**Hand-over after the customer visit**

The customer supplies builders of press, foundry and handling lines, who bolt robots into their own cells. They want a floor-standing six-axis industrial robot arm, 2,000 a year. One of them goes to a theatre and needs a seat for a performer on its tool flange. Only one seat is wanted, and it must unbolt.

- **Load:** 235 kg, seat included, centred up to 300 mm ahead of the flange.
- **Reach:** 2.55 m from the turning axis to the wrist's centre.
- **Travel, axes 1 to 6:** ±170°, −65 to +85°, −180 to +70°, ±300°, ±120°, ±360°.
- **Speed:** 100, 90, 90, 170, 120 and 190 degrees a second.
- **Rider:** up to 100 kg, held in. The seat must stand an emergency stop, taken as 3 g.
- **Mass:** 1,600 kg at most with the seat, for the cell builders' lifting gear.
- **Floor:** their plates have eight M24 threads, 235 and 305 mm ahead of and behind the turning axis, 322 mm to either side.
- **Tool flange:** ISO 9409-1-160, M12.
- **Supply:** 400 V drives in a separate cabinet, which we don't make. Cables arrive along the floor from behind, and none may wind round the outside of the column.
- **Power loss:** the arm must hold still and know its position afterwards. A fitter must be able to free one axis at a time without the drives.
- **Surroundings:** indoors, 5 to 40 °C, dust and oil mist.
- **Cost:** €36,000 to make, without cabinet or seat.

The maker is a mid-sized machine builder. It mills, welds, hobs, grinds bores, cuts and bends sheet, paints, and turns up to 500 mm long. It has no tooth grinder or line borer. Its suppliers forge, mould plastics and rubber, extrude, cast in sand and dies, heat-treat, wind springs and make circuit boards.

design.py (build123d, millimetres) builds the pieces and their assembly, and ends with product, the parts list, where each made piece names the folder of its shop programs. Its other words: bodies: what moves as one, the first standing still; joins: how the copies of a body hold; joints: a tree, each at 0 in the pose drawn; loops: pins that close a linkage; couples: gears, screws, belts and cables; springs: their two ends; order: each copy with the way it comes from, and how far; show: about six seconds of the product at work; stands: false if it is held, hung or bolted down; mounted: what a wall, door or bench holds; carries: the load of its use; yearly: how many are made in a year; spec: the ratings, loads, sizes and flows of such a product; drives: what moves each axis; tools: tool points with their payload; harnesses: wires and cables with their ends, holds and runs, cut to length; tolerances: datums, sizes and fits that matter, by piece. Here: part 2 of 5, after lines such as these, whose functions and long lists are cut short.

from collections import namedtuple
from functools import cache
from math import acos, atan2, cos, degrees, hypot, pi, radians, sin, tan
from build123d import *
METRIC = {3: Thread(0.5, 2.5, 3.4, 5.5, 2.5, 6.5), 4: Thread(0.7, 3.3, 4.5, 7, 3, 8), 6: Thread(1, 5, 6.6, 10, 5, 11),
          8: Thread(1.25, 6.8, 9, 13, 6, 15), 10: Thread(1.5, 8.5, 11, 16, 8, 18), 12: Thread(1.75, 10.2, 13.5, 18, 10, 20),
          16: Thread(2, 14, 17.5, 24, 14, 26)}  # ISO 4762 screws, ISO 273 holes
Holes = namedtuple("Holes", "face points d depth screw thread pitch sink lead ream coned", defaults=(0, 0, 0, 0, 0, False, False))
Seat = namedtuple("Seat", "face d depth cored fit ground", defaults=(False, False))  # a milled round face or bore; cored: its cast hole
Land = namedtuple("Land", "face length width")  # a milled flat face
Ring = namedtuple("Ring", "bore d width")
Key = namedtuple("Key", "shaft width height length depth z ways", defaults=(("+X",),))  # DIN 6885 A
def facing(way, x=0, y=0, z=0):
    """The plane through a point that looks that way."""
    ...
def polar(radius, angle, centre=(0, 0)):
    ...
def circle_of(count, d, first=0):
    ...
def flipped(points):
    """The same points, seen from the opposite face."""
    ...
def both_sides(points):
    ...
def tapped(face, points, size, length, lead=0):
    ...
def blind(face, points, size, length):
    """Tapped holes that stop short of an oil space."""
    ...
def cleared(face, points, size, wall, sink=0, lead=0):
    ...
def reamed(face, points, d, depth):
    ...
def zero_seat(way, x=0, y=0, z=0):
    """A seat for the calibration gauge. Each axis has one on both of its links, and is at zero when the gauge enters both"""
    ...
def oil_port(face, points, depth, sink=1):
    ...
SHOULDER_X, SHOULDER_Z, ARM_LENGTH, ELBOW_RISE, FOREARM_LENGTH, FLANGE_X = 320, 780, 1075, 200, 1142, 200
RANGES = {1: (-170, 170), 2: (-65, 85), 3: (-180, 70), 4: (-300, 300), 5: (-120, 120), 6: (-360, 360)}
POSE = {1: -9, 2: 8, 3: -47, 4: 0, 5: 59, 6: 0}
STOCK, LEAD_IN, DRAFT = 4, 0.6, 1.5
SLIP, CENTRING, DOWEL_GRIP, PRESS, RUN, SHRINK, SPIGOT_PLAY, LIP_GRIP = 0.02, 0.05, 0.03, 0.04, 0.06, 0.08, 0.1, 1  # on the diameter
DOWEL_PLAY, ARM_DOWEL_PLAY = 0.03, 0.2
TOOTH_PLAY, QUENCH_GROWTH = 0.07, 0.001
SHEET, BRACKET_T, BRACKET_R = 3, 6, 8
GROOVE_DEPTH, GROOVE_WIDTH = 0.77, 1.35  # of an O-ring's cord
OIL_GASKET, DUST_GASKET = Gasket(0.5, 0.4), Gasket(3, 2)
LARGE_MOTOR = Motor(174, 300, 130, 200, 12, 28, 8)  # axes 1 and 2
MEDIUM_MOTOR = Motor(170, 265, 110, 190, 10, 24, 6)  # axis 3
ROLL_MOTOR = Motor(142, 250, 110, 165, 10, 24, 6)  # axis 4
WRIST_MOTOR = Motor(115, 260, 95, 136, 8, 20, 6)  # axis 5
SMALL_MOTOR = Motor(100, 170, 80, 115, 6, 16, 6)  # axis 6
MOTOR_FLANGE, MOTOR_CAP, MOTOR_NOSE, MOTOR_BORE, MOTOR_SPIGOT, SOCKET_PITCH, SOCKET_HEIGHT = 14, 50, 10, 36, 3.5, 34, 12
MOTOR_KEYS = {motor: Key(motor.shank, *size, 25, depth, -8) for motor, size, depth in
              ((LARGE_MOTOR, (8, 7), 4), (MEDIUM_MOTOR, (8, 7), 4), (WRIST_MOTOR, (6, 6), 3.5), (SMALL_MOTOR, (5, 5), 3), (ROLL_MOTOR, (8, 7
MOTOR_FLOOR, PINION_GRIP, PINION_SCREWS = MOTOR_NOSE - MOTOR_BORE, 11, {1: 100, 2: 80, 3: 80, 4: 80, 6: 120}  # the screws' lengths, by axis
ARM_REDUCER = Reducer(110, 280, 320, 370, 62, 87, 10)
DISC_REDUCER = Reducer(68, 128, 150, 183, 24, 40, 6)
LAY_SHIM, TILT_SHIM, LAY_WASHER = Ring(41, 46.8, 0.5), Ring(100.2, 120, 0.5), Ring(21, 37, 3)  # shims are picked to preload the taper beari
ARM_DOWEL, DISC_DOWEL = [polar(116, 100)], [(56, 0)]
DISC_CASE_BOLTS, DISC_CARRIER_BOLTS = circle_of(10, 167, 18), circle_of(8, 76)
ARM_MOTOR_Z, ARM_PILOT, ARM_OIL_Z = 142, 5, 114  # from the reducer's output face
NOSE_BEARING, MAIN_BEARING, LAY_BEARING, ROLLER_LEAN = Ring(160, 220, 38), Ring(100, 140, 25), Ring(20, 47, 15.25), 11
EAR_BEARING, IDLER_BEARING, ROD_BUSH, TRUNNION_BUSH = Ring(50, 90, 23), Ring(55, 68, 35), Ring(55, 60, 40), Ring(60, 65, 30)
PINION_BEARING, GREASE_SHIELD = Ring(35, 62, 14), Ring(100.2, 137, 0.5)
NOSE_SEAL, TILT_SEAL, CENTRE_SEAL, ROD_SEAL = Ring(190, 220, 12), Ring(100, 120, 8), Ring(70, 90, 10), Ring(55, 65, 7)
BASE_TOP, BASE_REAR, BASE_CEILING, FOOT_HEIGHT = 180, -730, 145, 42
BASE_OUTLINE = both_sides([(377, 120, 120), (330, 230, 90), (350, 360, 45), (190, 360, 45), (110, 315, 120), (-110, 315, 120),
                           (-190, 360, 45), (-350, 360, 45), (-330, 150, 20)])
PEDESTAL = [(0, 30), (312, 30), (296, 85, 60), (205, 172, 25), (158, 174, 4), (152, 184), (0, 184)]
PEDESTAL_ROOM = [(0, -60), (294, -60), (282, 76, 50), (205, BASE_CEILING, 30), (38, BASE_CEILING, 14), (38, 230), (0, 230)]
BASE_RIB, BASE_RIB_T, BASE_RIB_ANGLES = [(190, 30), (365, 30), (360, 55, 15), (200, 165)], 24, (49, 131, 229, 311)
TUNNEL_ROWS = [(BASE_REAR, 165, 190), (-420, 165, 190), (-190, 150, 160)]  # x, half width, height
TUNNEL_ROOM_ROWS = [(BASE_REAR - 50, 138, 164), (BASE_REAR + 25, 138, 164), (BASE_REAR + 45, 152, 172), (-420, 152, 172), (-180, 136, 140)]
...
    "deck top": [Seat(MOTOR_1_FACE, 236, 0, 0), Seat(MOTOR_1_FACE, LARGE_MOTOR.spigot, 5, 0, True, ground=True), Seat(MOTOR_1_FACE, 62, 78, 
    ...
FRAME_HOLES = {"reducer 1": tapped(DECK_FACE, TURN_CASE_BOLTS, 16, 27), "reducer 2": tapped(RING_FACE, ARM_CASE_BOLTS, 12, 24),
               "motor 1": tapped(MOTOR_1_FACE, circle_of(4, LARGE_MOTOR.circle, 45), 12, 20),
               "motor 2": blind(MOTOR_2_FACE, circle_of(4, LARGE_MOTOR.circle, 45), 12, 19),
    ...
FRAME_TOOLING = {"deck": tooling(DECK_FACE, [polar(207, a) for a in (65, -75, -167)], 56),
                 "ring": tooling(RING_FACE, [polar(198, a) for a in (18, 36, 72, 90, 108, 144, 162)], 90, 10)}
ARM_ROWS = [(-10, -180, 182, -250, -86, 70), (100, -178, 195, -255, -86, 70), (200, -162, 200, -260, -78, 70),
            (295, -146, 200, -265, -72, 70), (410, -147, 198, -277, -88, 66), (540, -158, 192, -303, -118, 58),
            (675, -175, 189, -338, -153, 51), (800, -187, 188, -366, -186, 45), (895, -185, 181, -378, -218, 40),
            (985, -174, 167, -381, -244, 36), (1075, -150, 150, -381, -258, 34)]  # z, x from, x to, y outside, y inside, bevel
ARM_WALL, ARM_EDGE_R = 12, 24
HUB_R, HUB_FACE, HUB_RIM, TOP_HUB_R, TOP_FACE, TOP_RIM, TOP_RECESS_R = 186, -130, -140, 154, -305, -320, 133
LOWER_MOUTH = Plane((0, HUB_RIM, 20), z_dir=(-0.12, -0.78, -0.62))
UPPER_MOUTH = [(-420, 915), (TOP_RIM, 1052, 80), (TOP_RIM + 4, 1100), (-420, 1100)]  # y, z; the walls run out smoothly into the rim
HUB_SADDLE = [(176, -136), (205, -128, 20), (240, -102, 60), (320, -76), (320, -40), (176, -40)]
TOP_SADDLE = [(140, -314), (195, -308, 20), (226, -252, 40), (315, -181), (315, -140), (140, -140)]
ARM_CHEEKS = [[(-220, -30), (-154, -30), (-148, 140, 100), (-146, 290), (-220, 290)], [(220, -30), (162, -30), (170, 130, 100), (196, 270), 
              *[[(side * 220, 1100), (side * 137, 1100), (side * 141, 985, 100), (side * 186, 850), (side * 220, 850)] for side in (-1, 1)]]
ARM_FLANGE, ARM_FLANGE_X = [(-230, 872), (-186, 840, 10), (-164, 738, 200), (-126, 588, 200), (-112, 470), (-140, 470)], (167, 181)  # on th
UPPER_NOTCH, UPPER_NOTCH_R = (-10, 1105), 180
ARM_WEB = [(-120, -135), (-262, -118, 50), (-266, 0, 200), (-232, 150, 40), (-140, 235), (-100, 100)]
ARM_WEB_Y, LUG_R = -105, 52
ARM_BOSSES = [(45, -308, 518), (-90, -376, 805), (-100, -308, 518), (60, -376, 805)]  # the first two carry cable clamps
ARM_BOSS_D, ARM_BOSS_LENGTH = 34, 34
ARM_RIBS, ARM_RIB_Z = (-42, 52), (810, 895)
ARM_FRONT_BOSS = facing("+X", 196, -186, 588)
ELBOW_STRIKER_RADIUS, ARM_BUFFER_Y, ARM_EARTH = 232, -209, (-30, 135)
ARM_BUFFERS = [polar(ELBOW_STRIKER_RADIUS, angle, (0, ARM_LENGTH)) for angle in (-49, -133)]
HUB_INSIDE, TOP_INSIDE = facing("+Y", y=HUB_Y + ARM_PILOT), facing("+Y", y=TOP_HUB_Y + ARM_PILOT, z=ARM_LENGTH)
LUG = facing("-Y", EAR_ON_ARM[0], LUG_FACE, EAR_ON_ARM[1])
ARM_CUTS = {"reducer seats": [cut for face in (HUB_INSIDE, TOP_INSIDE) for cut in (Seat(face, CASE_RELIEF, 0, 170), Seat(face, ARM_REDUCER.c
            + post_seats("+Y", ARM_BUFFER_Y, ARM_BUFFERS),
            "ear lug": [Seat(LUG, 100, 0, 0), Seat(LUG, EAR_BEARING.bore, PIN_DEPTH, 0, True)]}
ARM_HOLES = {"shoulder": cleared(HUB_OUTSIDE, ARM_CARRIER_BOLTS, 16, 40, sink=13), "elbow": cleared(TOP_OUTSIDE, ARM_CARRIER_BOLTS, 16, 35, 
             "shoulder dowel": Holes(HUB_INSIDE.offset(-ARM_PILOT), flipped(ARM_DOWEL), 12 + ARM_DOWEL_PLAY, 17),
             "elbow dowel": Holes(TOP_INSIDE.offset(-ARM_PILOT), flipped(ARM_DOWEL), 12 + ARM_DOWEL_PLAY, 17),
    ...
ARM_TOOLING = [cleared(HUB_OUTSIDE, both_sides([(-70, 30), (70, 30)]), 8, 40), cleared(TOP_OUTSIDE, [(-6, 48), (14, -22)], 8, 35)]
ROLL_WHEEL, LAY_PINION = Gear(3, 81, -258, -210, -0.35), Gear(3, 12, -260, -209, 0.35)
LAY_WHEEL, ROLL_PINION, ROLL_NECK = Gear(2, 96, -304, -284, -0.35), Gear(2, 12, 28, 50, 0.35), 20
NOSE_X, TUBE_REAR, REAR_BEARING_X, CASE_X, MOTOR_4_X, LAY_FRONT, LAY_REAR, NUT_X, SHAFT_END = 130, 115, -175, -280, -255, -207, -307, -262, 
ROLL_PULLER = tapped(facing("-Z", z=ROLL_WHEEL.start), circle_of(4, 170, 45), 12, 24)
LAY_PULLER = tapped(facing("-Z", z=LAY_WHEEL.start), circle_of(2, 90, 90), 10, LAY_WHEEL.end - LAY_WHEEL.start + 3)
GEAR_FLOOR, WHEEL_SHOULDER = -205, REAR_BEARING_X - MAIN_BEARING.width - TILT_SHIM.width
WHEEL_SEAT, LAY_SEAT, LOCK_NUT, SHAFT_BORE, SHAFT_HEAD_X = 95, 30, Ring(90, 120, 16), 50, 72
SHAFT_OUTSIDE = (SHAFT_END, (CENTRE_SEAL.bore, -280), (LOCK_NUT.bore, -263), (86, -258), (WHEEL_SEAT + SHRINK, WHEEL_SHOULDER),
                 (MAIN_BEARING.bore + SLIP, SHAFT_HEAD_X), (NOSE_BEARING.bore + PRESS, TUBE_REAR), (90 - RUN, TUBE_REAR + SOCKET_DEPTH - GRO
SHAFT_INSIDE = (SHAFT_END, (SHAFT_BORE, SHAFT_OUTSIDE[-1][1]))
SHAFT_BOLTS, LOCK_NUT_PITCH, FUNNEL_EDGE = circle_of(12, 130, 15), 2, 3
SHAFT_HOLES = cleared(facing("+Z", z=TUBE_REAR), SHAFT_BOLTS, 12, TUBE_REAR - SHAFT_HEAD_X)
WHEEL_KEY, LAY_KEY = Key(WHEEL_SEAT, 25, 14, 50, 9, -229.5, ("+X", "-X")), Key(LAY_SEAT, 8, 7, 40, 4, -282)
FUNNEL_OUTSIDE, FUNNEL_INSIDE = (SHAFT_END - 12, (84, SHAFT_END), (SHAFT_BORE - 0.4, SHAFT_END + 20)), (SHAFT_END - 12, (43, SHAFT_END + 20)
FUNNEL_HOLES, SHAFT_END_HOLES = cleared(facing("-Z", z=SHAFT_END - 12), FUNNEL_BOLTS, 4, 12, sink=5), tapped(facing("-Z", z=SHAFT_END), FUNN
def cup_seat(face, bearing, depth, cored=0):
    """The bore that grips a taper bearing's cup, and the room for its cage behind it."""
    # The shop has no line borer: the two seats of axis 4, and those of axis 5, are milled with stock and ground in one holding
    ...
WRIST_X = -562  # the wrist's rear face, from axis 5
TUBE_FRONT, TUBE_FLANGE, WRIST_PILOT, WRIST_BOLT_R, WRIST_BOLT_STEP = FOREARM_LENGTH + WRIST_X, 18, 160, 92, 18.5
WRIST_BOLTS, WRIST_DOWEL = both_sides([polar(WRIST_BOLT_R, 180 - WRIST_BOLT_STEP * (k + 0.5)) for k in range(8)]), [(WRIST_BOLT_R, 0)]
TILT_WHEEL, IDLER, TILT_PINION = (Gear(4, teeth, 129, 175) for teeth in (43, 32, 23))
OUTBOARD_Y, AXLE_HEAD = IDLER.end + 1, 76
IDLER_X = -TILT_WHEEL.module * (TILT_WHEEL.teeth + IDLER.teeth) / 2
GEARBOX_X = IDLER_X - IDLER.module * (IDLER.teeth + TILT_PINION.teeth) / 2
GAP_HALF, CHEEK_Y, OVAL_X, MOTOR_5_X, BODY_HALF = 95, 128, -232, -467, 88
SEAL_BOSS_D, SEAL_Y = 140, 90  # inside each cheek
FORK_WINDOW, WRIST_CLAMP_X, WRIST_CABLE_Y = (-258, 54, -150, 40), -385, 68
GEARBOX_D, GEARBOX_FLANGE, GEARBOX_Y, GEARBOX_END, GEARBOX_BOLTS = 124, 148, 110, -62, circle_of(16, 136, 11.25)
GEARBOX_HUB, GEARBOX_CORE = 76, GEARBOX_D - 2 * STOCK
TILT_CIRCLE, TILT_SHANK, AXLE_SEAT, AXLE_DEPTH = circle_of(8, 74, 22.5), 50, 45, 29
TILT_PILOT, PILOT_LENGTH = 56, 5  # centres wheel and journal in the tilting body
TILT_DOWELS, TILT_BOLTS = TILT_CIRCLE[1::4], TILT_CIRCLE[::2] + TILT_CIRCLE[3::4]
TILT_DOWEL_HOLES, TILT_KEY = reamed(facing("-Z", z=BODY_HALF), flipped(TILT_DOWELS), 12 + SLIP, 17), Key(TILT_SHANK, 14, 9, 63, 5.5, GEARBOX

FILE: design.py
GEAR_FACE, CABLE_FACE = facing("-Y", y=-CHEEK_Y), facing("+Y", y=CHEEK_Y)
WRIST_FACE, MOTOR_5_FACE = facing("-X", x=WRIST_X), facing("-X", x=MOTOR_5_X)
Lid = namedtuple("Lid", "rear front height edge")
GEAR_LID, CABLE_LID, LID_WALL, LID_BOSS = Lid(122, 115, 66, 26), Lid(100, 95, 37, 14), 5, 15
GEAR_LID_BOLTS, CABLE_LID_BOLTS = [both_sides([polar(lid.front - 10, 22), polar(lid.front - 10, 68), (-78, lid.front - 8), (-154, lid.rear - 13),
                                               polar(lid.rear - 10, 112, (OVAL_X, 0)), polar(lid.rear - 10, 158, (OVAL_X, 0))]) for lid in (GEAR_LID, CABLE_LID)]
LID_DOWELS, LID_PORTS, LID_PAD_Z = [(-344, 0), (-40, -107)], [(-135, -74), (-250, 66)], OUTBOARD_Y - CHEEK_Y - OIL_GASKET.fitted
LID_ACCESSORY = [(-196, 0), (-118, -45)]
LID_PAD = (GEARBOX_X, PINION_BEARING.d / 2 + 11, IDLER_X, AXLE_HEAD / 2 + 11)  # inside the gear cover
GEAR_LID_CUTS = [Land(facing("-Z", x=(GEARBOX_X + IDLER_X) / 2, z=LID_PAD_Z), 220, 112),
                 *[Seat(facing("-Z", x=x, z=LID_PAD_Z), d, PINION_BEARING.width, 0, True) for x, d in ((GEARBOX_X, PINION_BEARING.d - SLIP), (IDLER_X, AXLE_HEAD))],
                 Seat(facing("-Z", x=GEARBOX_X, z=LID_PAD_Z + PINION_BEARING.width), 54, 0.5, 0)]
GEAR_LID_HOLES = {"dowels": reamed(facing("-Z"), flipped(LID_DOWELS), 8 + DOWEL_PLAY, 15), "grease": oil_port(facing("+Z", z=GEAR_LID.height), LID_PORTS, 24, sink=3)._replace(lead=4, thread=20),
                  "accessory": blind(facing("+Z", z=GEAR_LID.height), LID_ACCESSORY, 6, 10)}
# The nose of the tilting body meets a buffer in the fork's throat, a degree beyond each end of its range
BODY_NOSE_R, TILT_BUFFER_X, TILT_BUFFER, TILT_BUFFER_FOOT, TILT_BUFFER_BOLTS = 92, 139, (30, 50, 13), (30, 84, 3), both_sides([(0, 34)])
TILT_BUFFER_FACES = [Plane(Rot(0, limit + beyond, 0) * facing(way, TILT_BUFFER_X).offset(-BODY_NOSE_R - TILT_BUFFER[2]).location)
                     for limit, beyond, way in zip(RANGES[5], (-1, 1), ("-Z", "+Z"))]
TILT_SEATS = [[Seat(face, TILT_SEAL.d, CHEEK_Y - SEAL_Y + 1, 108, True), *cup_seat(face, MAIN_BEARING, MAIN_BEARING.width, TILT_SEAL.d)] for face in (GEAR_FACE, CABLE_FACE)]
FORK_CUTS = {
    "gear side": [Land(facing("-Y", x=-120, y=-CHEEK_Y), 560, 264), *TILT_SEATS[0],
                  Seat(facing("-Y", GEARBOX_X, -CHEEK_Y), GEARBOX_FLANGE + 1, CHEEK_Y - GEARBOX_Y, GEARBOX_CORE - STOCK),
                  Seat(facing("-Y", GEARBOX_X, -GEARBOX_Y), GEARBOX_D, 50, GEARBOX_CORE - STOCK, True, ground=True),
                  Seat(facing("-Y", IDLER_X, -CHEEK_Y), AXLE_SEAT, AXLE_DEPTH, 0, True)],
    "cable side": [Land(facing("+Y", x=-118, y=CHEEK_Y), 450, 224), *TILT_SEATS[1]],
    "neck": [Seat(WRIST_FACE, 216, 0, 148), Seat(WRIST_FACE, WRIST_PILOT, 7, 148, True),
             Seat(MOTOR_5_FACE, WRIST_PILOT - 3, 0, 56), Seat(MOTOR_5_FACE, WRIST_MOTOR.spigot, 4, 56, True)]}
FORK_HOLES = {"tube": tapped(WRIST_FACE, WRIST_BOLTS, 12, 26), "motor": tapped(MOTOR_5_FACE, circle_of(4, WRIST_MOTOR.circle, 45), 8, 20),
              "gearbox": tapped(facing("-Y", GEARBOX_X, -GEARBOX_Y), GEARBOX_BOLTS, 6, 15),
              "gear lid": tapped(GEAR_FACE, GEAR_LID_BOLTS, 6, 14), "cable lid": tapped(CABLE_FACE, CABLE_LID_BOLTS, 6, 14),
              "cable": Holes(MOTOR_5_FACE, [(WRIST_CABLE_Y, 0)], 20, 19), "dowels": reamed(GEAR_FACE, LID_DOWELS, 8, 12), "zero 5": zero_seat("+Z", 0, -110, 115),
              "clamp": cleared(facing("+Y", WRIST_CLAMP_X, 121), [(0, 0)], 8, 23, sink=8, lead=1), "tube dowel": reamed(WRIST_FACE, WRIST_DOWEL, 8, 13),
              **{f"buffer {k}": blind(face, TILT_BUFFER_BOLTS, 6, 11) for k, face in enumerate(TILT_BUFFER_FACES, 1)}}
GREASE_PORTS = both_sides([(-105, 62)])
FORK_TOOLING = {side: tapped(face, GREASE_PORTS, 8, CHEEK_Y - GAP_HALF + 3, lead=STOCK)._replace(sink=11, coned=True)
                for side, face in (("gear side", GEAR_FACE), ("cable side", CABLE_FACE))}  # plugged from the gap after machining
TILT_WHEEL_HOLES = cleared(facing("+Z", z=TILT_WHEEL.end), TILT_BOLTS, 12, TILT_WHEEL.end - BODY_HALF, sink=33)
JOURNAL_END, JOURNAL_BORE, TILT_SPIGOT = CHEEK_Y + 5, 48, (BODY_HALF - PILOT_LENGTH, (TILT_PILOT - SLIP, BODY_HALF))
JOURNAL_OUTSIDE = (*TILT_SPIGOT, (MAIN_BEARING.bore + SLIP, CHEEK_Y + GREASE_SHIELD.width + TILT_SHIM.width), (114, JOURNAL_END))
JOURNAL_INSIDE = (TILT_SPIGOT[0], (JOURNAL_BORE, JOURNAL_END))
LINER_OUTSIDE, LINER_INSIDE = (70, (JOURNAL_BORE + SHRINK, JOURNAL_END), (53, JOURNAL_END + 3)), (70, (43, JOURNAL_END + 3))  # keeps the cables off the steel
JOURNAL_HOLES = cleared(facing("+Z", z=JOURNAL_END), TILT_BOLTS, 12, JOURNAL_END - BODY_HALF, sink=16)
AXLE_END = OUTBOARD_Y + PINION_BEARING.width - 0.5
AXLE_OUTSIDE = (CHEEK_Y - AXLE_DEPTH + 0.5, (AXLE_SEAT + RUN, CHEEK_Y), (IDLER_BEARING.bore, IDLER.end + 0.3), (AXLE_HEAD - SLIP, AXLE_END))
AXLE_HOLE = tapped(facing("+Z", z=AXLE_END), [(0, 0)], 12, 18)  # for a puller
DRIVE_END = GEARBOX_X - MOTOR_5_X - 18
DRIVE_HUB, DRIVE_FLOAT = DRIVE_END - 29, 0.3
DRIVE_OUTSIDE = (MOTOR_FLOOR + 2, (WRIST_MOTOR.shank - RUN, MOTOR_NOSE), (26, DRIVE_HUB - DRIVE_FLOAT), (19 - RUN, DRIVE_END))  # keyed at both ends
DRIVE_KEY = Key(19, 6, 6, 25, 3.5, DRIVE_END - 15)

# ------------------------------------------------------------------ tilting body and turning disc
DISC_X, MOTOR_6_X, BODY_REAR, BODY_R = 172, 42, -55, 84
BODY_FRONT = DISC_X - DISC_REDUCER.mount_z
BODY_BARREL = [(0, BODY_REAR - STOCK), (BODY_R, BODY_REAR - STOCK), (BODY_R, 60, 40), (BODY_NOSE_R, 92, 20), (BODY_NOSE_R, BODY_FRONT + STOCK), (0, BODY_FRONT + STOCK)]
BODY_ROOM = [(0, -110), (69, -110), (69, MOTOR_6_X - STOCK), (24, MOTOR_6_X - STOCK), (24, 62), (62, 62, 8), (71, 98), (71, 190), (0, 190)]
BODY_FACE, MOTOR_6_FACE = facing("+X", x=BODY_FRONT), facing("-X", x=MOTOR_6_X)
BODY_SIDES = [facing("-Y", y=-BODY_HALF), facing("+Y", y=BODY_HALF)]
BODY_BACK, BODY_PORTS = facing("-X", x=BODY_REAR), [facing(way, x=82).offset(94) for way in ("+Z", "-Z")]
HOOD_FLANGE, HOOD_HEIGHT, HOOD_BORE, HOOD_BOLTS = 7, 81, 136, circle_of(6, 155, 30)  # the cover over motor 6 and its plugs
HOOD = [(HOOD_BORE / 2, -2), (BODY_R, -2), (BODY_R - 0.5, HOOD_FLANGE), (72.5, HOOD_FLANGE), (70.5, HOOD_HEIGHT, 8), (0, HOOD_HEIGHT),
        (0, HOOD_HEIGHT - 4.5), (66, HOOD_HEIGHT - 4.5, 4)]
BODY_SEATS = [[Seat(side, 116, 0, 0, ground=True), Seat(side, TILT_PILOT, PILOT_LENGTH + 1, 0, True, ground=True)] for side in BODY_SIDES]
BODY_CUTS = {"front": [Seat(BODY_FACE, 196, 0, 138), Seat(BODY_FACE, DISC_REDUCER.case, 30, 138, True)],
             "rear": [Seat(BODY_BACK, 2 * BODY_R + 4, 0, 134), Seat(MOTOR_6_FACE, 136, 0, 44), Seat(MOTOR_6_FACE, SMALL_MOTOR.spigot, 4, 44, True)],
             "gear side": BODY_SEATS[0], "cable side": [*BODY_SEATS[1], Seat(BODY_SIDES[1], 50, 32, 0)]}
BODY_HOLES = {"reducer": tapped(BODY_FACE, DISC_CASE_BOLTS, 8, 17), "motor": blind(MOTOR_6_FACE, circle_of(4, SMALL_MOTOR.circle, 45), 6, 13),
              "wheel": tapped(BODY_SIDES[0], TILT_BOLTS, 12, 19), "journal": tapped(BODY_SIDES[1], TILT_BOLTS, 12, 19),
              **{f"{name} dowels": reamed(side, TILT_DOWELS, 12 - DOWEL_GRIP, 16) for name, side in zip(("wheel", "journal"), BODY_SIDES)},
              "cover": tapped(BODY_BACK, HOOD_BOLTS, 4, 11), **{name: oil_port(face, [(0, 0)], 32, sink=0) for name, face in zip(("fill", "drain"), BODY_PORTS)},
              "zero 5": zero_seat("+Z", z=BODY_R), "zero 6": zero_seat("+Y", 118, BODY_NOSE_R)}
TOOL_PILOT_DEPTH = 8  # ISO 9409-1-160
DISC_OUTSIDE, DISC_INSIDE = (DISC_X - 3, (140, DISC_X + 8), (200, FLANGE_X)), (DISC_X - 3, (DISC_REDUCER.carrier, DISC_X), (30, FLANGE_X - TOOL_PILOT_DEPTH), (100, FLANGE_X))
TOOL_DOWEL, *TOOL_BOLTS = circle_of(12, 160, 90)  # ISO 9409-1-160-11-M12
DISC_HOLES = {"carrier": cleared(facing("+Z", z=FLANGE_X - TOOL_PILOT_DEPTH), DISC_CARRIER_BOLTS, 10, 20, sink=11),
              "tool": tapped(facing("+Z", z=FLANGE_X), TOOL_BOLTS, 12, 24), "dowel": reamed(facing("+Z", z=FLANGE_X), [TOOL_DOWEL], 12, 13),
              "carrier dowel": reamed(facing("-Z", z=DISC_X), DISC_DOWEL, 8 + DOWEL_PLAY, 13), "zero 6": zero_seat("+X", 100, 0, FLANGE_X - 10)}

# ------------------------------------------------------------------ cable brackets: a foot on z = 0, and a leg that rises at its end
Angle = namedtuple("Angle", "heel toe leg width clamp_z")
CENTRE_BRACKET, GUIDE_BRACKET, ELBOW_BRACKET = Angle(48, 14, 75, 50, 58), Angle(42, 14, 188, 50, 171), Angle(63, 14, 74, 50, 58)

# ------------------------------------------------------------------ chair: level, from the middle of the tool flange
CHAIR_LEAN = POSE[2] + POSE[3] + POSE[5]
# The plate alone holds chair and rider, also in an emergency stop
CHAIR_PLATE, CHAIR_PLATE_T, HOOP_D, HOOP_R, HOOP_Y, RAIL, TUBE_WALL = (470, 212), 12, 22, 70, 225, 20, 2
LEG_X = (CHAIR_PLATE_T + HOOP_D / 2) / cos(radians(CHAIR_LEAN))
FRONT_LEG_X, FOOT_Z, KNEE_Z, ARMREST_Z, SEAT_Z, FOOT_BAR_Z = 491, -288, -150, 315, 112, -135
KNEE_X, ARMREST_X = (LEG_X + z * tan(radians(CHAIR_LEAN)) for z in (KNEE_Z, ARMREST_Z))
HOOP = [(KNEE_X, FOOT_Z), (KNEE_X, KNEE_Z), (ARMREST_X, ARMREST_Z), (FRONT_LEG_X, ARMREST_Z), (FRONT_LEG_X, FOOT_Z)]
RAIL_Y = HOOP_Y - (HOOP_D + RAIL) / 2
SEAT_REAR, SEAT_FRONT, BACK_X, BACK_LEAN, BACK_LENGTH, BACK_BARS = 50, 502, 168, 9, 482, (472, 440)
STRETCHER_REAR = CHAIR_PLATE_T / cos(radians(CHAIR_LEAN))
RAILS = {"Seat rail": (SEAT_FRONT - SEAT_REAR, 0), "Side stretcher": (SEAT_FRONT - STRETCHER_REAR, CHAIR_LEAN), "Back post": (BACK_LENGTH, BACK_LEAN),
         "Cross rail": (2 * RAIL_Y - RAIL, 0), "Belt rail": (2 * RAIL_Y - RAIL, 0), "Foot bar": (2 * HOOP_Y + HOOP_D, 0)}  # length, slant of the first end
SEAT_PAN, BACK_PAN, PAN_T, SEAT_PAN_X, BACK_PAN_Z, CUSHION_T = (312, 420), (380, 404), 2, 346, 218, 20
FOOT_GUARD = [(0, -8), (31, -8, 6), (32, 14, 6), (26, 26, 10), (30, 48, 20), (27, 66, 20), (30, 88, 14), (16, 122), (HOOP_D / 2, 122), (HOOP_D / 2, 0), (0, 0)]
GRIP, KNEE_PAD, KNEE_PAD_Y = Ring(HOOP_D, 30, 220), (76, 190), 96
LEG_GRIP, LEG_GRIP_Z = GRIP._replace(width=100), 142
GUSSET_T, GUSSET_REACH = 4, (70, 260)  # from the plate, along the stretcher and along the seat rail
BELT_Z, BELT_WIDTH, BELT_T, BUCKLE = 240, 45, 2, (70, 52, 14)  # up the backrest
BELT = [(123, 52), (168, 190), (140, 325), (BUCKLE[0] / 2, 325)]  # from an anchor round the waist to the buckle: sideways, forward
BELT_BOLT_Y, ANCHOR_T, ANCHOR_WINDOW = 106, 4, (54, 48)  # the anchors lie in the cushion, screwed to a rail behind it


# ================================================================== sketches and features
def outline(corners):
    """A flat face through corners (u, v) or (u, v, radius)."""
    with BuildSketch(mode=Mode.PRIVATE) as sketch:
        with BuildLine():
            Polyline(*[corner[:2] for corner in corners], close=True)
        make_face()
        for u, v, *radius in corners:
            if radius:
                fillet(sketch.vertices().sort_by_distance((u, v, 0))[0], radius[0])
    return sketch.face()


def panel(u0, u1, v0, v1, radius):
    return outline([(u0, v0, radius), (u1, v0, radius), (u1, v1, radius), (u0, v1, radius)])


def plate(length, width, radius):
    return panel(-length / 2, length / 2, -width / 2, width / 2, radius)


def oval(u0, r0, u1, r1):
    """Two circles on the u axis and their tangents."""
    angle = degrees(acos((r0 - r1) / (u1 - u0)))
    a, b, c, d = polar(r0, angle, (u0, 0)), polar(r0, -angle, (u0, 0)), polar(r1, -angle, (u1, 0)), polar(r1, angle, (u1, 0))
    with BuildSketch(mode=Mode.PRIVATE) as sketch:
        with BuildLine():
            ThreePointArc(a, (u0 - r0, 0), b)
            Line(b, c)
            ThreePointArc(c, (u1 + r1, 0), d)
            Line(d, a)
        make_face()
    return sketch.face()


def disc(d):
    return Face(Wire.make_circle(d / 2))


def pad(sketch, plane, start, end, mode=Mode.ADD):
    """Extrudes a sketch between two heights over a plane."""
    return extrude(plane.offset(start) * sketch, end - start, dir=plane.z_dir, mode=mode)


def spin(profile, plane=Plane.XY, mode=Mode.ADD):
    """Revolves corners (radius, height) about a plane's normal."""
    return revolve(plane * (Plane.XZ * outline(profile)), Axis(plane.origin, plane.z_dir), mode=mode)


def boss(plane, d, start, end, mode=Mode.ADD):
    """A cast boss that is d across at its end and widens toward its start."""
    root = d / 2 + abs(end - start) * tan(radians(2 * DRAFT))
    return spin([(0, start), (root, start), (d / 2, end), (0, end)], plane, mode)


def steps(shape):
    """Corners (radius, z) of a stepped round face: its first z, then (diameter, up to z) for each step."""
    z, corners = shape[0], []
    for d, end in shape[1:]:
        corners += [(d / 2, z), (d / 2, end)]
        z = end
    return corners


def section(outside, inside=None, edge=LEAD_IN):
    """The half section of a turned piece, with a chamfer on every outer corner."""
    outer, inner = steps(outside), steps(inside) if inside else []
    first, last = outer[0][1], outer[-1][1]
    if not inner:
        inner = [(0, first), (0, last)]
    if inner[0][1] > first:
        inner = [(0, first), (0, inner[0][1]), *inner]
    if inner[-1][1] < last:
        inner = [*inner, (0, inner[-1][1]), (0, last)]
    loop, corners = [Vector(p) for p in outer + inner[::-1]], []
    for before, at, after in zip(loop[-1:] + loop, loop, loop[1:] + loop[:1]):
        if at.X and (at - before).cross(after - at).Z > 0:
            size = min(edge, (at - before).length / 3, (after - at).length / 3)
            corners += [at + (before - at).normalized() * size, at + (after - at).normalized() * size]
        else:
            corners.append(at)
    return [(p.X, p.Y) for p in corners]


def sleeve(ring):
    return (0, (ring.d, ring.width)), (0, (ring.bore, ring.width))


def drill(*patterns):
    """Cuts hole patterns: the drill with its point, the thread at its major diameter, the counterbore."""
    tools = []
    for holes in patterns:
        r, slope = holes.d / 2, 1 / tan(radians(59))
        wall = [(r, -holes.depth), (0, -holes.depth - r * slope)]
        if holes.thread:
            wall = [(holes.screw / 2, -holes.thread), (r, -holes.thread), *wall]
        if holes.sink:
            spot, inner = METRIC[holes.screw].spot / 2, wall[0][0]
            wall = [(spot, -holes.sink), (inner, -holes.sink - holes.coned * (spot - inner) * slope), *wall]
        tool = spin([(0, holes.lead), (wall[0][0], holes.lead), *wall], mode=Mode.PRIVATE)
        tools += [holes.face.location * Pos(point) * tool for point in holes.points]
    if tools:
        add(tools, mode=Mode.SUBTRACT)


def ring_groove(ring, face):
    inner = ring.bore - 0.4
    pad(disc(inner + 2 * GROOVE_WIDTH * ring.cord) - disc(inner), face, -GROOVE_DEPTH * ring.cord, 0, Mode.SUBTRACT)


def mill(*setups):
    """Takes the stock off a casting's lands and seats; a fitting seat gets a lead-in."""
    for cut in (cut for setup in setups for cut in setup):
        if isinstance(cut, Land):
            pad(plate(cut.length, cut.width, 10), cut.face, 0, STOCK + 1, Mode.SUBTRACT)
            continue
        r, lead = cut.d / 2, LEAD_IN * cut.fit
        mouth = [(r, -lead), (r + lead, 0), (r, 0)] if lead else []
        spin([(0, -cut.depth), (r, -cut.depth), *mouth, (r, STOCK + 1), (0, STOCK + 1)], cut.face, Mode.SUBTRACT)


def tip_d(gear):
    return gear.module * (gear.teeth + 2 + 2 * gear.shift)


def backlash(gear):
    return round(TOOTH_PLAY + QUENCH_GROWTH * gear.module * gear.teeth * tan(radians(20)), 2)


def cut_teeth(gear):
    """Cuts involute gaps, 20 degrees, with the root fillet that a hob leaves; a tooth stands on +x."""
    pitch, pressure = gear.module * gear.teeth / 2, radians(20)
    base, tip = pitch * cos(pressure), tip_d(gear) / 2 + 0.05
    root = tip_d(gear) / 2 - 2.25 * gear.module
    half = (gear.module * (pi / 2 + 2 * gear.shift * tan(pressure)) - backlash(gear)) / (2 * pitch) + tan(pressure) - pressure
    step, nose, foot = 360 / gear.teeth, gear.module / 4, []  # nose: the radius at the hob's tip
    land = gear.module * (pi / 4 - 1.25 * tan(pressure)) + backlash(gear) / 2 - nose * tan(pi / 4 - pressure / 2)
    for slant in map(radians, (0, 30, 50, 63, 70)):
        roll = (pitch - root - nose) * tan(slant)
        across, height = roll + nose * sin(slant), root + nose * (1 - cos(slant))
        foot.append((hypot(across, height), step / 2 - degrees(atan2(across, height) - (roll - land) / pitch)))
    radii = [foot[-1][0] + (tip - foot[-1][0]) * share for share in (0, 0.15, 0.4, 0.7, 1)]
    flank = [(r, degrees(half - tan(acos(base / r)) + acos(base / r))) for r in radii]
    with BuildLine(mode=Mode.PRIVATE) as tooth:
        Line(polar(tip, -flank[-1][1]), polar(*flank[-1]))
        Line(polar(*foot[0]), polar(root, step - foot[0][1]))
        for curve in (flank, foot[:-1] + flank[:1]):
            Spline([polar(r, a) for r, a in curve])
            Spline([polar(r, step - a) for r, a in curve])
    teeth = Wire([Rot(0, 0, k * step) * edge for k in range(gear.teeth) for edge in tooth.edges()])
    pad(Face(Wire.make_circle(tip + gear.module), [teeth]), Plane.XY, gear.start, gear.end, Mode.SUBTRACT)


def turned(outside, inside=None, holes=(), gear=None, edge=LEAD_IN):
    with BuildPart() as part:
        spin(section(outside, inside, edge))
        if gear:
            cut_teeth(gear)
        drill(*holes)
    return part.part


def machined(casting, cuts, holes):
    with BuildPart() as part:
        add(casting)
        mill(*cuts)
        drill(*holes)
    return part.part


def cut_sheet(sketch, thickness, *patterns):
    """A flat piece with round holes, each pattern a diameter and its points."""
    with BuildPart() as part:
        with BuildSketch():
            add(sketch)
            for d, points in patterns:
                with Locations(*points):
                    Circle(d / 2, mode=Mode.SUBTRACT)
        extrude(amount=thickness)
    return part.part


# ================================================================== base
def tunnel(rows, floor, mode):
    lean = tan(radians(2 * DRAFT))
    return loft([facing("+X", x=x) * outline([(-half, floor), (half, floor), (half - top * lean, top, 12), (top * lean - half, top, 12)])
                 for x, half, top in rows], ruled=True, mode=mode)


@cache
def base_room():
    with BuildPart() as room:
        spin(PEDESTAL_ROOM)
        spin(STOP_ROOM, facing("+Z", x=STOP_RADIUS))
        tunnel(TUNNEL_ROOM_ROWS, TUNNEL_SILL, Mode.ADD)
        pad(panel(BASE_REAR + 50, -200, -128, 128, 20), Plane.XY, -60, TUNNEL_SILL + 5)
        pad(plate(HATCH[0] - 50, HATCH[1] - 50, 20), HATCH_FACE, -40, 40)
    return room.part


@cache
def base_casting():
    with BuildPart() as part:
        extrude(Plane.XY.offset(-STOCK) * outline(BASE_OUTLINE), FOOT_HEIGHT + STOCK, taper=2 * DRAFT)
        spin(PEDESTAL)
        tunnel(TUNNEL_ROWS, -STOCK, Mode.ADD)
        extrude(HATCH_FACE.offset(-6) * plate(HATCH[0] + 4, HATCH[1] + 4, 14), 6 + STOCK, taper=2 * DRAFT)
        for angle in BASE_RIB_ANGLES:
            loft([Rot(0, 0, angle) * Pos(0, 0, z) * panel(BASE_RIB[0][0], reach, -half, half, half - 2)
                  for z, reach, half in ((BASE_RIB[0][1], BASE_RIB[1][0], BASE_RIB_T / 2 + 4), (BASE_RIB[-1][1], BASE_RIB[-1][0] + 20, BASE_RIB_T / 2))])
        spin(STOP_BOSS, facing("+Z", x=STOP_RADIUS))
        loft([Plane.XY.offset(z) * panel(*sizes, 8) for z, *sizes in DRAIN_PAD])
        add(base_room(), mode=Mode.SUBTRACT)
        boss(facing("+Z", x=BASE_CLAMP_X), 30, BASE_CLAMP_Z, BASE_CLAMP_TOP)
    return part.part


def make_base():
    return machined(base_casting(), [BASE_UNDERSIDE, BASE_TOP_CUTS], [*BASE_HOLES.values(), BASE_TOOLING])


def make_base_lid():
    return cut_sheet(plate(*HATCH, 12), SHEET, (METRIC[6].clear, HATCH_BOLTS))


def inlet_bolts(at, bolts):
    return [(at[0] + u, at[1] + v) for u, v in bolts]


def make_connector_plate():
    with BuildPart() as part:
        add(cut_sheet(plate(*PANEL, 10), SHEET, (METRIC[6].clear, [*PANEL_BOLTS, EARTH_POINT]), (SIGNAL_CUTOUT, [SIGNAL_INLET]),
                      (METRIC[4].clear, inlet_bolts(POWER_INLET, POWER_BOLTS)), (METRIC[3].clear, inlet_bolts(SIGNAL_INLET, SIGNAL_BOLTS))))
        pad(Pos(POWER_INLET) * plate(*POWER_CUTOUT, 3), Plane.XY, 0, SHEET, Mode.SUBTRACT)
    return part.part


def make_cable_sleeve():
    return turned(SLEEVE_OUTSIDE, SLEEVE_INSIDE, edge=1)


def stop_pin_blank():
    return (STOP_BOSS_TOP - STOP_DEPTH, (STOP_D - RUN, STOP_TOP)), None


def make_stop_pin():
    return turned(*stop_pin_blank(), edge=2)


# ================================================================== frame
def frame_post_boss(x, z, mode=Mode.ADD):
    return boss(facing("+Y", x, RING_Y, z), POST_BOSS[0], -STOCK, POST_BOSS[1], mode)


@cache
def frame_rooms():
    """The gear spaces of axes 1 and 2, the hollows of column and cradle, and the board pocket."""
    axis_2 = facing("+Y", SHOULDER_X, 0, SHOULDER_Z)
    with BuildPart() as rooms:
        for (y0, y1), corners in COLUMN_ROOMS.items():
            pad(outline(corners), Plane.XZ, -y1, -y0)
        frame_post_boss(*FRAME_BUFFERS[0], Mode.SUBTRACT)
        spin(DECK_ROOM)
        spin(SHOULDER_ROOM, axis_2)
        pad(outline(SUMP), Plane.XZ, -SUMP_Y[1], -SUMP_Y[0])
        loft([facing("-Y", y=y) * panel(*sizes, 12) for y, *sizes in CRADLE_ROOM_ROWS], ruled=True)
        for x, y in CRADLE_CORE_HOLES:
            pad(disc(50), facing("+Z", x, y), 320, 410)
        pad(Pos(WINDOW_AT) * disc(2 * WINDOW_RIM[0][0] + 1), Plane.XZ, 40, 150)
        pad(offset(outline(POCKET), -POCKET_WALL, mode=Mode.PRIVATE).face(), Plane.XZ, -POCKET_FACE - 40, -POCKET_FLOOR)
        pad(disc(GROMMET.d), facing("+X", 0, *POCKET_ENTRY), 90, 130)
    return rooms.part

def column_section(z, x0, x1, y0, y1):
    """Front and back lean away from the parting line."""
    near, far = (abs(y - FRAME_PARTING) * tan(radians(2 * DRAFT)) for y in (y0, y1))
    return Plane.XY.offset(z) * outline([(x0, FRAME_PARTING), (x0 + near, y0, COLUMN_R), (x1 - near, y0, COLUMN_R),
                                         (x1, FRAME_PARTING), (x1 - far, y1, COLUMN_R), (x0 + far, y1, COLUMN_R)])


@cache
def frame_casting():
    axis_2 = facing("+Y", SHOULDER_X, 0, SHOULDER_Z)
    with BuildPart() as cradle:
        loft([facing("-Y", y=y) * panel(*sizes, CRADLE_R) for y, *sizes in CRADLE_ROWS])
        for tilt in CRADLE_TILTS:  # room for the balancer at both ends of its swing
            pad(disc(2 * CRADLE_SWEEP), Plane((TRUNNION[0], BALANCER_Y, TRUNNION[1]), z_dir=(cos(radians(tilt)), 0, sin(radians(tilt)))), -150, 400, Mode.SUBTRACT)
    with BuildPart() as part:
        loft([column_section(*row) for row in COLUMN_ROWS])
        spin(SHOULDER_DISH, axis_2, Mode.SUBTRACT)
        pad(panel(-200, RING_Y + 1.5, BELLY_TOP - 10, 900, 8), Plane.YZ, 0, 240, Mode.SUBTRACT)
        pad(outline([(-200, BELLY_TOP - 110), (RING_Y + 1.5, BELLY_TOP + 70, 40), (RING_Y + 1.5, 900), (-200, 900)]), Plane.YZ, SHOULDER_X, 600, Mode.SUBTRACT)
        pad(disc(300), axis_2, 20, 150, Mode.SUBTRACT)
        spin(SHOULDER_RING, axis_2)
        spin(DECK)
        add(cradle.part)
        pad(panel(*CRADLE_LEDGE[0], 8), Plane.XY, *CRADLE_LEDGE[1])
        spin([(0, 368), (112, 368, 10), (116, DECK_TOP + STOCK), (0, DECK_TOP + STOCK)], facing("+Z", *MOTOR_1_AT))
        boss(Plane.XY, 106, 380, DECK_TOP + STOCK)
        pad(panel(-20, 50, -30, 30, 10), CENTRE_PAD, -10, STOCK)
        for x, y in DECK_BOSSES:
            spin(DECK_BOSS, facing("+Z", x, y))
        revolve(Rot(0, 0, HAUNCH_ANGLES[0]) * (Plane.XZ * outline(CRADLE_HAUNCH)), Axis.Z, HAUNCH_ANGLES[1] - HAUNCH_ANGLES[0])
        pad(outline(STOP_LUG), Plane.XZ, -STOP_LUG_T / 2, STOP_LUG_T / 2)
        loft([Plane.XZ.offset(-POCKET_FACE - STOCK) * outline(POCKET), Plane.XZ.offset(-50) * offset(outline(POCKET), 3, mode=Mode.PRIVATE).face()])
        spin(WINDOW_RIM, facing("-Y", WINDOW_AT[0], 0, WINDOW_AT[1]))
        extrude(GUIDE_PAD.offset(-60) * panel(-49, 23, -31, 31, 11), 60, taper=2 * DRAFT)
        for x, z in FRAME_BUFFERS:
            frame_post_boss(x, z)
        boss(SUMP_PORT, 36, -14, 0)
        boss(COLUMN_BOSS, 40, 0, 70)
        add(frame_rooms(), mode=Mode.SUBTRACT)
    return part.part


def make_frame():
    return machined(frame_casting(), FRAME_CUTS.values(), [*FRAME_HOLES.values(), *FRAME_TOOLING.values()])


def make_stop_post():
    return turned(POST_OUTSIDE, edge=1)


def make_buffer():
    return cut_sheet(disc(BUFFER.d), BUFFER.width, (BUFFER.bore, [(0, 0)]))


def over_brake_board(points):
    return [(BOARD_X + u, v - BOARD_Z["brake"]) for u, v in points]


def pocket_sheet(thickness, button_hole, *more):
    return cut_sheet(outline(flipped(POCKET)), thickness, (METRIC[6].clear, flipped(POCKET_BOLTS)), (button_hole, over_brake_board(BUTTONS)), *more)


def board_lid_blank():
    return pocket_sheet(SHEET, BUTTON_D + 2)


def board_lid_threads():
    return tapped(facing("+Z", z=SHEET), over_brake_board(GUARD_BOLTS), 4, SHEET + 2)


def make_board_lid():
    return machined(board_lid_blank(), [], [board_lid_threads()])


def make_board_gasket():
    return pocket_sheet(DUST_GASKET.free, BUTTON_D - 0.4, (METRIC[4].clear, over_brake_board(GUARD_BOLTS)))


def make_button_guard():
    return cut_sheet(panel(*GUARD, 8), BRACKET_T, (GUARD_HOLE, BUTTONS), (METRIC[4].clear, GUARD_BOLTS))


def bare_board(name):
    """With holes for its screws and for the pegs of its sockets."""
    pegs = {(SOCKET_X - 4.32, y + side * (1.5 * row - 3.65) * (row > 3)) for y, row in SOCKETS[name].items() for side in (-1, 1)}
    return cut_sheet(plate(*BOARD[name], 2), BOARD_T, (3.2, BOARD_BOLTS), (3, sorted(pegs)))


def make_measuring_board():
    return bare_board("measuring")


def make_brake_board():
    return bare_board("brake")


def cable_bracket(angle):
    """The foot's bolts stand on the y axis, and the leg's outer face at x = heel."""
    inner = angle.heel - BRACKET_T
    with BuildPart() as part:
        pad(outline([(-angle.toe, 0), (angle.heel, 0, BRACKET_R + BRACKET_T), (angle.heel, angle.leg), (inner, angle.leg),
                     (inner, BRACKET_T, BRACKET_R), (-angle.toe, BRACKET_T)]), Plane.XZ, -angle.width / 2, angle.width / 2)
        drill(cleared(facing("+Z", z=BRACKET_T), FOOT_BOLTS, 8, BRACKET_T), cleared(facing("-X", inner, 0, angle.clamp_z), [(0, 0)], 8, BRACKET_T))
    return part.part


def make_centre_bracket():
    return cable_bracket(CENTRE_BRACKET)


def make_guide_bracket():
    return cable_bracket(GUIDE_BRACKET)


def make_elbow_bracket():
    return cable_bracket(ELBOW_BRACKET)


# ================================================================== gears and shafts
def motor_pinion_blank(motor, gear, stem):
    return (MOTOR_FLOOR, (motor.shank - SLIP, MOTOR_NOSE + 1), (stem, gear.start), (tip_d(gear), gear.end)), None


def pinion_holes():
    """By axis, the hole for the screw that draws a keyed pinion into its motor."""
    arm_end, disc_end = (motor_z - reducer.length + 28 for motor_z, reducer in ((ARM_MOTOR_Z, ARM_REDUCER), (DISC_X - MOTOR_6_X, DISC_REDUCER)))
    ends = {1: (LARGE_MOTOR, TURN_PINION.end), 2: (LARGE_MOTOR, arm_end), 3: (MEDIUM_MOTOR, arm_end), 4: (ROLL_MOTOR, ROLL_PINION.end), 6: (SMALL_MOTOR, disc_end)}
    return {axis: cleared(facing("+Z", z=end), [(0, 0)], motor.centre, end - MOTOR_FLOOR, sink=end - MOTOR_FLOOR + PINION_GRIP - PINION_SCREWS[axis])
            for axis, (motor, end) in ends.items()}


def gear_blanks():
    """Outside and inside of each gear before its teeth are cut."""
    hub = LOCK_NUT.d - 4
    return {
        TURN_PINION: motor_pinion_blank(LARGE_MOTOR, TURN_PINION, 38),
        ROLL_PINION: motor_pinion_blank(ROLL_MOTOR, ROLL_PINION, ROLL_NECK),
        CENTRE_WHEEL: ((CENTRE_WHEEL.start, (tip_d(CENTRE_WHEEL), CENTRE_WHEEL.end)),
                       (CENTRE_WHEEL.start, (CENTRE_WHEEL_BORE, CENTRE_WHEEL.start + CENTRE_WEB), (118, CENTRE_WHEEL.end))),
        ROLL_WHEEL: ((NUT_X, (hub, ROLL_WHEEL.start), (tip_d(ROLL_WHEEL), ROLL_WHEEL.end), (hub, WHEEL_SHOULDER)), (NUT_X, (WHEEL_SEAT, WHEEL_SHOULDER))),
        LAY_PINION: ((LAY_REAR - 14, (LAY_BEARING.bore + SLIP, LAY_WHEEL.start + 0.5), (LAY_SEAT + PRESS, LAY_PINION.start),
                      (tip_d(LAY_PINION), LAY_PINION.end), (28, LAY_FRONT), (LAY_BEARING.bore + SLIP, LAY_FRONT + 14)), None),
        LAY_WHEEL: ((LAY_WHEEL.start, (tip_d(LAY_WHEEL), LAY_WHEEL.end), (48, LAY_PINION.start)), (LAY_WHEEL.start, (LAY_SEAT, LAY_PINION.start))),
        TILT_WHEEL: ((*TILT_SPIGOT, (MAIN_BEARING.bore + SLIP, CHEEK_Y), (114, TILT_WHEEL.start), (tip_d(TILT_WHEEL), TILT_WHEEL.end)), None),
        IDLER: ((CHEEK_Y + 0.2, (80, IDLER.start), (tip_d(IDLER), IDLER.end)), (CHEEK_Y + 0.2, (IDLER_BEARING.d - SLIP, IDLER.end))),
        TILT_PINION: ((GEARBOX_Y - 56, (TILT_SHANK + PRESS, GEARBOX_Y + 12), (TILT_SHANK + 8, TILT_PINION.start), (tip_d(TILT_PINION), TILT_PINION.end),
                       (42, OUTBOARD_Y), (PINION_BEARING.bore + SLIP, AXLE_END)), None)}


def toothed(gear, holes=()):
    return turned(*gear_blanks()[gear], holes, gear)


def key_outline(key):
    with BuildSketch(mode=Mode.PRIVATE) as slot:
        SlotOverall(key.length, key.width, rotation=90)
    return slot.face()


def key_floors(key):
    return [facing(way, z=key.z).offset(key.shaft / 2 - key.depth) for way in key.ways]


def keyway_top(key):
    return key.shaft / 2 - key.depth + key.height + 0.3


def with_key_seats(shaft, *keys):
    with BuildPart() as part:
        add(shaft)
        for key in keys:
            for floor in key_floors(key):
                pad(key_outline(key), floor, 0, key.height, Mode.SUBTRACT)
    return part.part


def with_keyway(hub, key, through=True):
    with BuildPart() as part:
        add(hub)
        slot = outline(both_sides([(keyway_top(key), key.width / 2), (-keyway_top(key) if "-X" in key.ways else 0, key.width / 2)]))
        pad(slot, facing("+Z", z=key.z), -key.length if through else -key.length / 2 - 2, key.length, Mode.SUBTRACT)
    return part.part


def make_turn_pinion():
    return with_key_seats(toothed(TURN_PINION, [pinion_holes()[1]]), MOTOR_KEYS[LARGE_MOTOR])


def make_centre_wheel():
    return toothed(CENTRE_WHEEL, [CENTRE_WHEEL_HOLES])


def make_roll_pinion():
    return with_key_seats(toothed(ROLL_PINION, [pinion_holes()[4]]), MOTOR_KEYS[ROLL_MOTOR])


def make_lay_wheel():
    return with_keyway(toothed(LAY_WHEEL, [LAY_PULLER]), LAY_KEY)


def make_layshaft():
    return with_key_seats(toothed(LAY_PINION), LAY_KEY)


def make_roll_wheel():
    return with_keyway(toothed(ROLL_WHEEL, [ROLL_PULLER]), WHEEL_KEY)


def make_tube_shaft():
    return with_key_seats(turned(SHAFT_OUTSIDE, SHAFT_INSIDE, [SHAFT_HOLES, SHAFT_END_HOLES]), WHEEL_KEY)


def make_cable_funnel():
    return turned(FUNNEL_OUTSIDE, FUNNEL_INSIDE, [FUNNEL_HOLES], edge=FUNNEL_EDGE)


def make_drive_shaft():
    return with_key_seats(turned(DRIVE_OUTSIDE), MOTOR_KEYS[WRIST_MOTOR], DRIVE_KEY)


def make_tilt_pinion():
    return with_key_seats(toothed(TILT_PINION), TILT_KEY)


def make_idler():
    return toothed(IDLER)


def make_idler_axle():
    return turned(AXLE_OUTSIDE, holes=[AXLE_HOLE])


def make_tilt_wheel():
    return toothed(TILT_WHEEL, [TILT_WHEEL_HOLES, TILT_DOWEL_HOLES])


def make_journal():
    return turned(JOURNAL_OUTSIDE, JOURNAL_INSIDE, [JOURNAL_HOLES, TILT_DOWEL_HOLES])


def make_journal_liner():
    return turned(LINER_OUTSIDE, LINER_INSIDE, edge=FUNNEL_EDGE)


def make_turning_disc():
    return turned(DISC_OUTSIDE, DISC_INSIDE, DISC_HOLES.values())


# ================================================================== lower arm
def arm_body(wall=0, mode=Mode.PRIVATE):
    """The bevelled box of the arm, or with a wall the room in it. Both broad sides are crowned for draft."""
    sections = []
    for z, x0, x1, y0, y1, bevel in ARM_ROWS:
        x0, x1, y0, y1, bevel, r = x0 + wall, x1 - wall, y0 + wall, y1 - wall, bevel - 0.6 * wall, ARM_EDGE_R - wall
        slope = tan(radians(DRAFT))
        sections.append(Plane.XY.offset(z) * outline([
            (0, y0), (x1 - bevel, y0 + (x1 - bevel) * slope, r), (x1, y0 + bevel, r), (x1, y1 - x1 * slope, r),
            (0, y1), (x0, y1 + x0 * slope, r), (x0, y0 + bevel, r), (x0 + bevel, y0 - (x0 + bevel) * slope, r)]))
    return loft(sections, mode=mode)


def arm_room():
    with BuildPart(mode=Mode.PRIVATE) as room:
        arm_body(ARM_WALL, Mode.ADD)
        for cheek in ARM_CHEEKS:
            pad(outline(cheek), Plane.XZ, 0, 420, Mode.SUBTRACT)
        spin(HUB_SADDLE, facing("+Y"), Mode.SUBTRACT)
        spin(TOP_SADDLE, facing("+Y", z=ARM_LENGTH), Mode.SUBTRACT)
    return room.part


@cache
def arm_casting():
    hub, top = facing("+Y"), facing("+Y", z=ARM_LENGTH)
    raw, top_raw = HUB_Y + ARM_PILOT + STOCK, TOP_HUB_Y + ARM_PILOT + STOCK
    with BuildPart() as part:
        arm_body(mode=Mode.ADD)
        for x in ARM_RIBS:
            loft([Plane.XY.offset(z) * Pos(x, y) * disc(20) for z, y in zip(ARM_RIB_Z, (ARM_ROWS[7][3] + 4, ARM_ROWS[8][3] + 8))])
        pad(outline(ARM_FLANGE), Plane.YZ, *ARM_FLANGE_X)
        add(arm_room(), mode=Mode.SUBTRACT)
        # the outer wall opens at both ends, over the bolts
        pad(disc(900), LOWER_MOUTH, 0, 300, Mode.SUBTRACT)
        pad(outline(UPPER_MOUTH), Plane.YZ, -250, 250, Mode.SUBTRACT)
        pad(Pos(UPPER_NOTCH) * disc(2 * UPPER_NOTCH_R), Plane.XZ, 352, 420, Mode.SUBTRACT)
        # room for reducer 3, its screw heads and the elbow's ring
        spin([(0, top_raw - 3), (166, top_raw - 3), (170, -226), (190, -224), (194, -196), (206, -192), (210, -150), (0, -150)], top, Mode.SUBTRACT)
        spin([(0, HUB_FACE), (158, HUB_FACE, 5), (166, HUB_RIM - 2, 5), (HUB_R, HUB_RIM - 2, 10), (HUB_R, HUB_Y + 2, 4), (154, HUB_Y + 3), (152, raw), (0, raw)], hub)
        spin([(0, TOP_FACE), (TOP_RECESS_R, TOP_FACE), (TOP_RECESS_R + 2, TOP_RIM, 3), (TOP_HUB_R, TOP_RIM, 10), (TOP_HUB_R, top_raw), (0, top_raw)], top)
        for face in (HUB_INSIDE, TOP_INSIDE):
            spin([(0, -ARM_PILOT - 4), (84, -ARM_PILOT - 4), (88, STOCK + 1), (0, STOCK + 1)], face, Mode.SUBTRACT)
        pad(outline(ARM_WEB), Plane.XZ, -ARM_WEB_Y, -HUB_FACE - 1)
        boss(LUG, 2 * LUG_R - 12, -PIN_DEPTH, STOCK)
        boss(LUG, 32, -PIN_DEPTH, -PIN_DEPTH - 28)
        striker = Plane.XZ.shift_origin(Plane.XZ.from_local_coords(polar(STRIKER_RADIUS, STRIKER_ANGLE)))
        spin([(0, 5 - ARM_WEB_Y), (37, 5 - ARM_WEB_Y), (36, 92, 8), (30, 62, 20), (BUFFER_D / 2 - 2, 12), (0, 12)], striker)
        for at in ARM_BOSSES:
            spin([(0, -ARM_BOSS_LENGTH), (ARM_BOSS_D / 2 + 3, -ARM_BOSS_LENGTH), (ARM_BOSS_D / 2 - 1, 0, 6), (0, 0)], facing("-Y", *at))
        for x, z in ARM_BUFFERS:
            boss(facing("+Y", x, ARM_BUFFER_Y, z), POST_BOSS[0], -POST_BOSS[1], STOCK)
        boss(ARM_FRONT_BOSS, 28, -10, 0)
    return part.part


def make_lower_arm():
    return machined(arm_casting(), ARM_CUTS.values(), [*ARM_HOLES.values(), *ARM_TOOLING])


# ================================================================== balancer
@cache
def can_casting(stock=STOCK):
    """With no stock, the trunnions are at their finished size."""
    pin, shoulder, end = (TRUNNION_BUSH.bore - RUN) / 2 + stock, TRUNNION_SHOULDER + stock, TRUNNION_END + stock
    with BuildPart() as part:
        spin(CAN_OUTSIDE, facing("+X"))
        for way in ("+Y", "-Y"):
            spin([(0, 140), (56, 140), (44, TRUNNION_SHOULDER - 4), (43.5, TRUNNION_SHOULDER), *[(43, shoulder)][:stock],
                  (pin + stock / 4, shoulder), (pin, end - LEAD_IN), (pin - LEAD_IN, end), (0, end)], facing(way))
        extrude(Plane.XZ * Pos(LIFT_EYE_X, 0) * outline(LIFT_EYE), LIFT_EYE_T / 2, both=True, taper=2 * DRAFT)
        spin(CAN_ROOM, facing("+X"), Mode.SUBTRACT)
    return part.part


def make_balancer_housing():
    return machined(can_casting(0), [CAN_REAR_CUTS, CAN_FRONT_CUTS], [*CAN_HOLES.values(), CAN_TOOLING])


def make_rod_guide():
    return turned(GUIDE_OUTSIDE, GUIDE_INSIDE, [GUIDE_HOLES])


def make_piston():
    return turned(PISTON_OUTSIDE, PISTON_INSIDE, [PISTON_HOLES])


def make_pull_rod():
    return turned(ROD_OUTSIDE, holes=ROD_HOLES)


def ear_shank():
    """The turned end of the ear, from its tip to its shoulder: thread, relief, face."""
    tip, r = EAR_SHOULDER - EAR_SHANK, EAR_THREAD / 2
    return [(0, tip), (r - EAR_PITCH, tip), (r, tip + EAR_PITCH), (r, EAR_SHOULDER - 4), (r - 1.5, EAR_SHOULDER - 4), (r - 1.5, EAR_SHOULDER), (EAR_NECK, EAR_SHOULDER)]


@cache
def ear_casting():
    half, r, tip = EAR_WIDTH / 2, EAR_D / 2, EAR_SHOULDER - EAR_SHANK
    with BuildPart() as part:
        spin([(0, -half), (r - 2, -half, 10), (r, 0), (r - 2, half - 2, 6), (r - 9, half + STOCK), (0, half + STOCK)], facing("-Y"))
        spin([(0, tip - STOCK), (17, tip - STOCK), (17, EAR_SHOULDER - 4), (EAR_NECK / 2, EAR_SHOULDER - 2), (EAR_NECK / 2, -50), (0, -50)])
        pad(disc(EAR_CORE), facing("-Y"), -EAR_WIDTH, EAR_WIDTH, Mode.SUBTRACT)
    return part.part


def make_ear():
    shank = ear_shank()
    with BuildPart() as part:
        add(ear_casting())
        mill(EAR_CUTS)
        drill(*EAR_PORTS)
        spin([*shank, (EAR_NECK, shank[0][1] - 10), (0, shank[0][1] - 10)], mode=Mode.SUBTRACT)
    return part.part
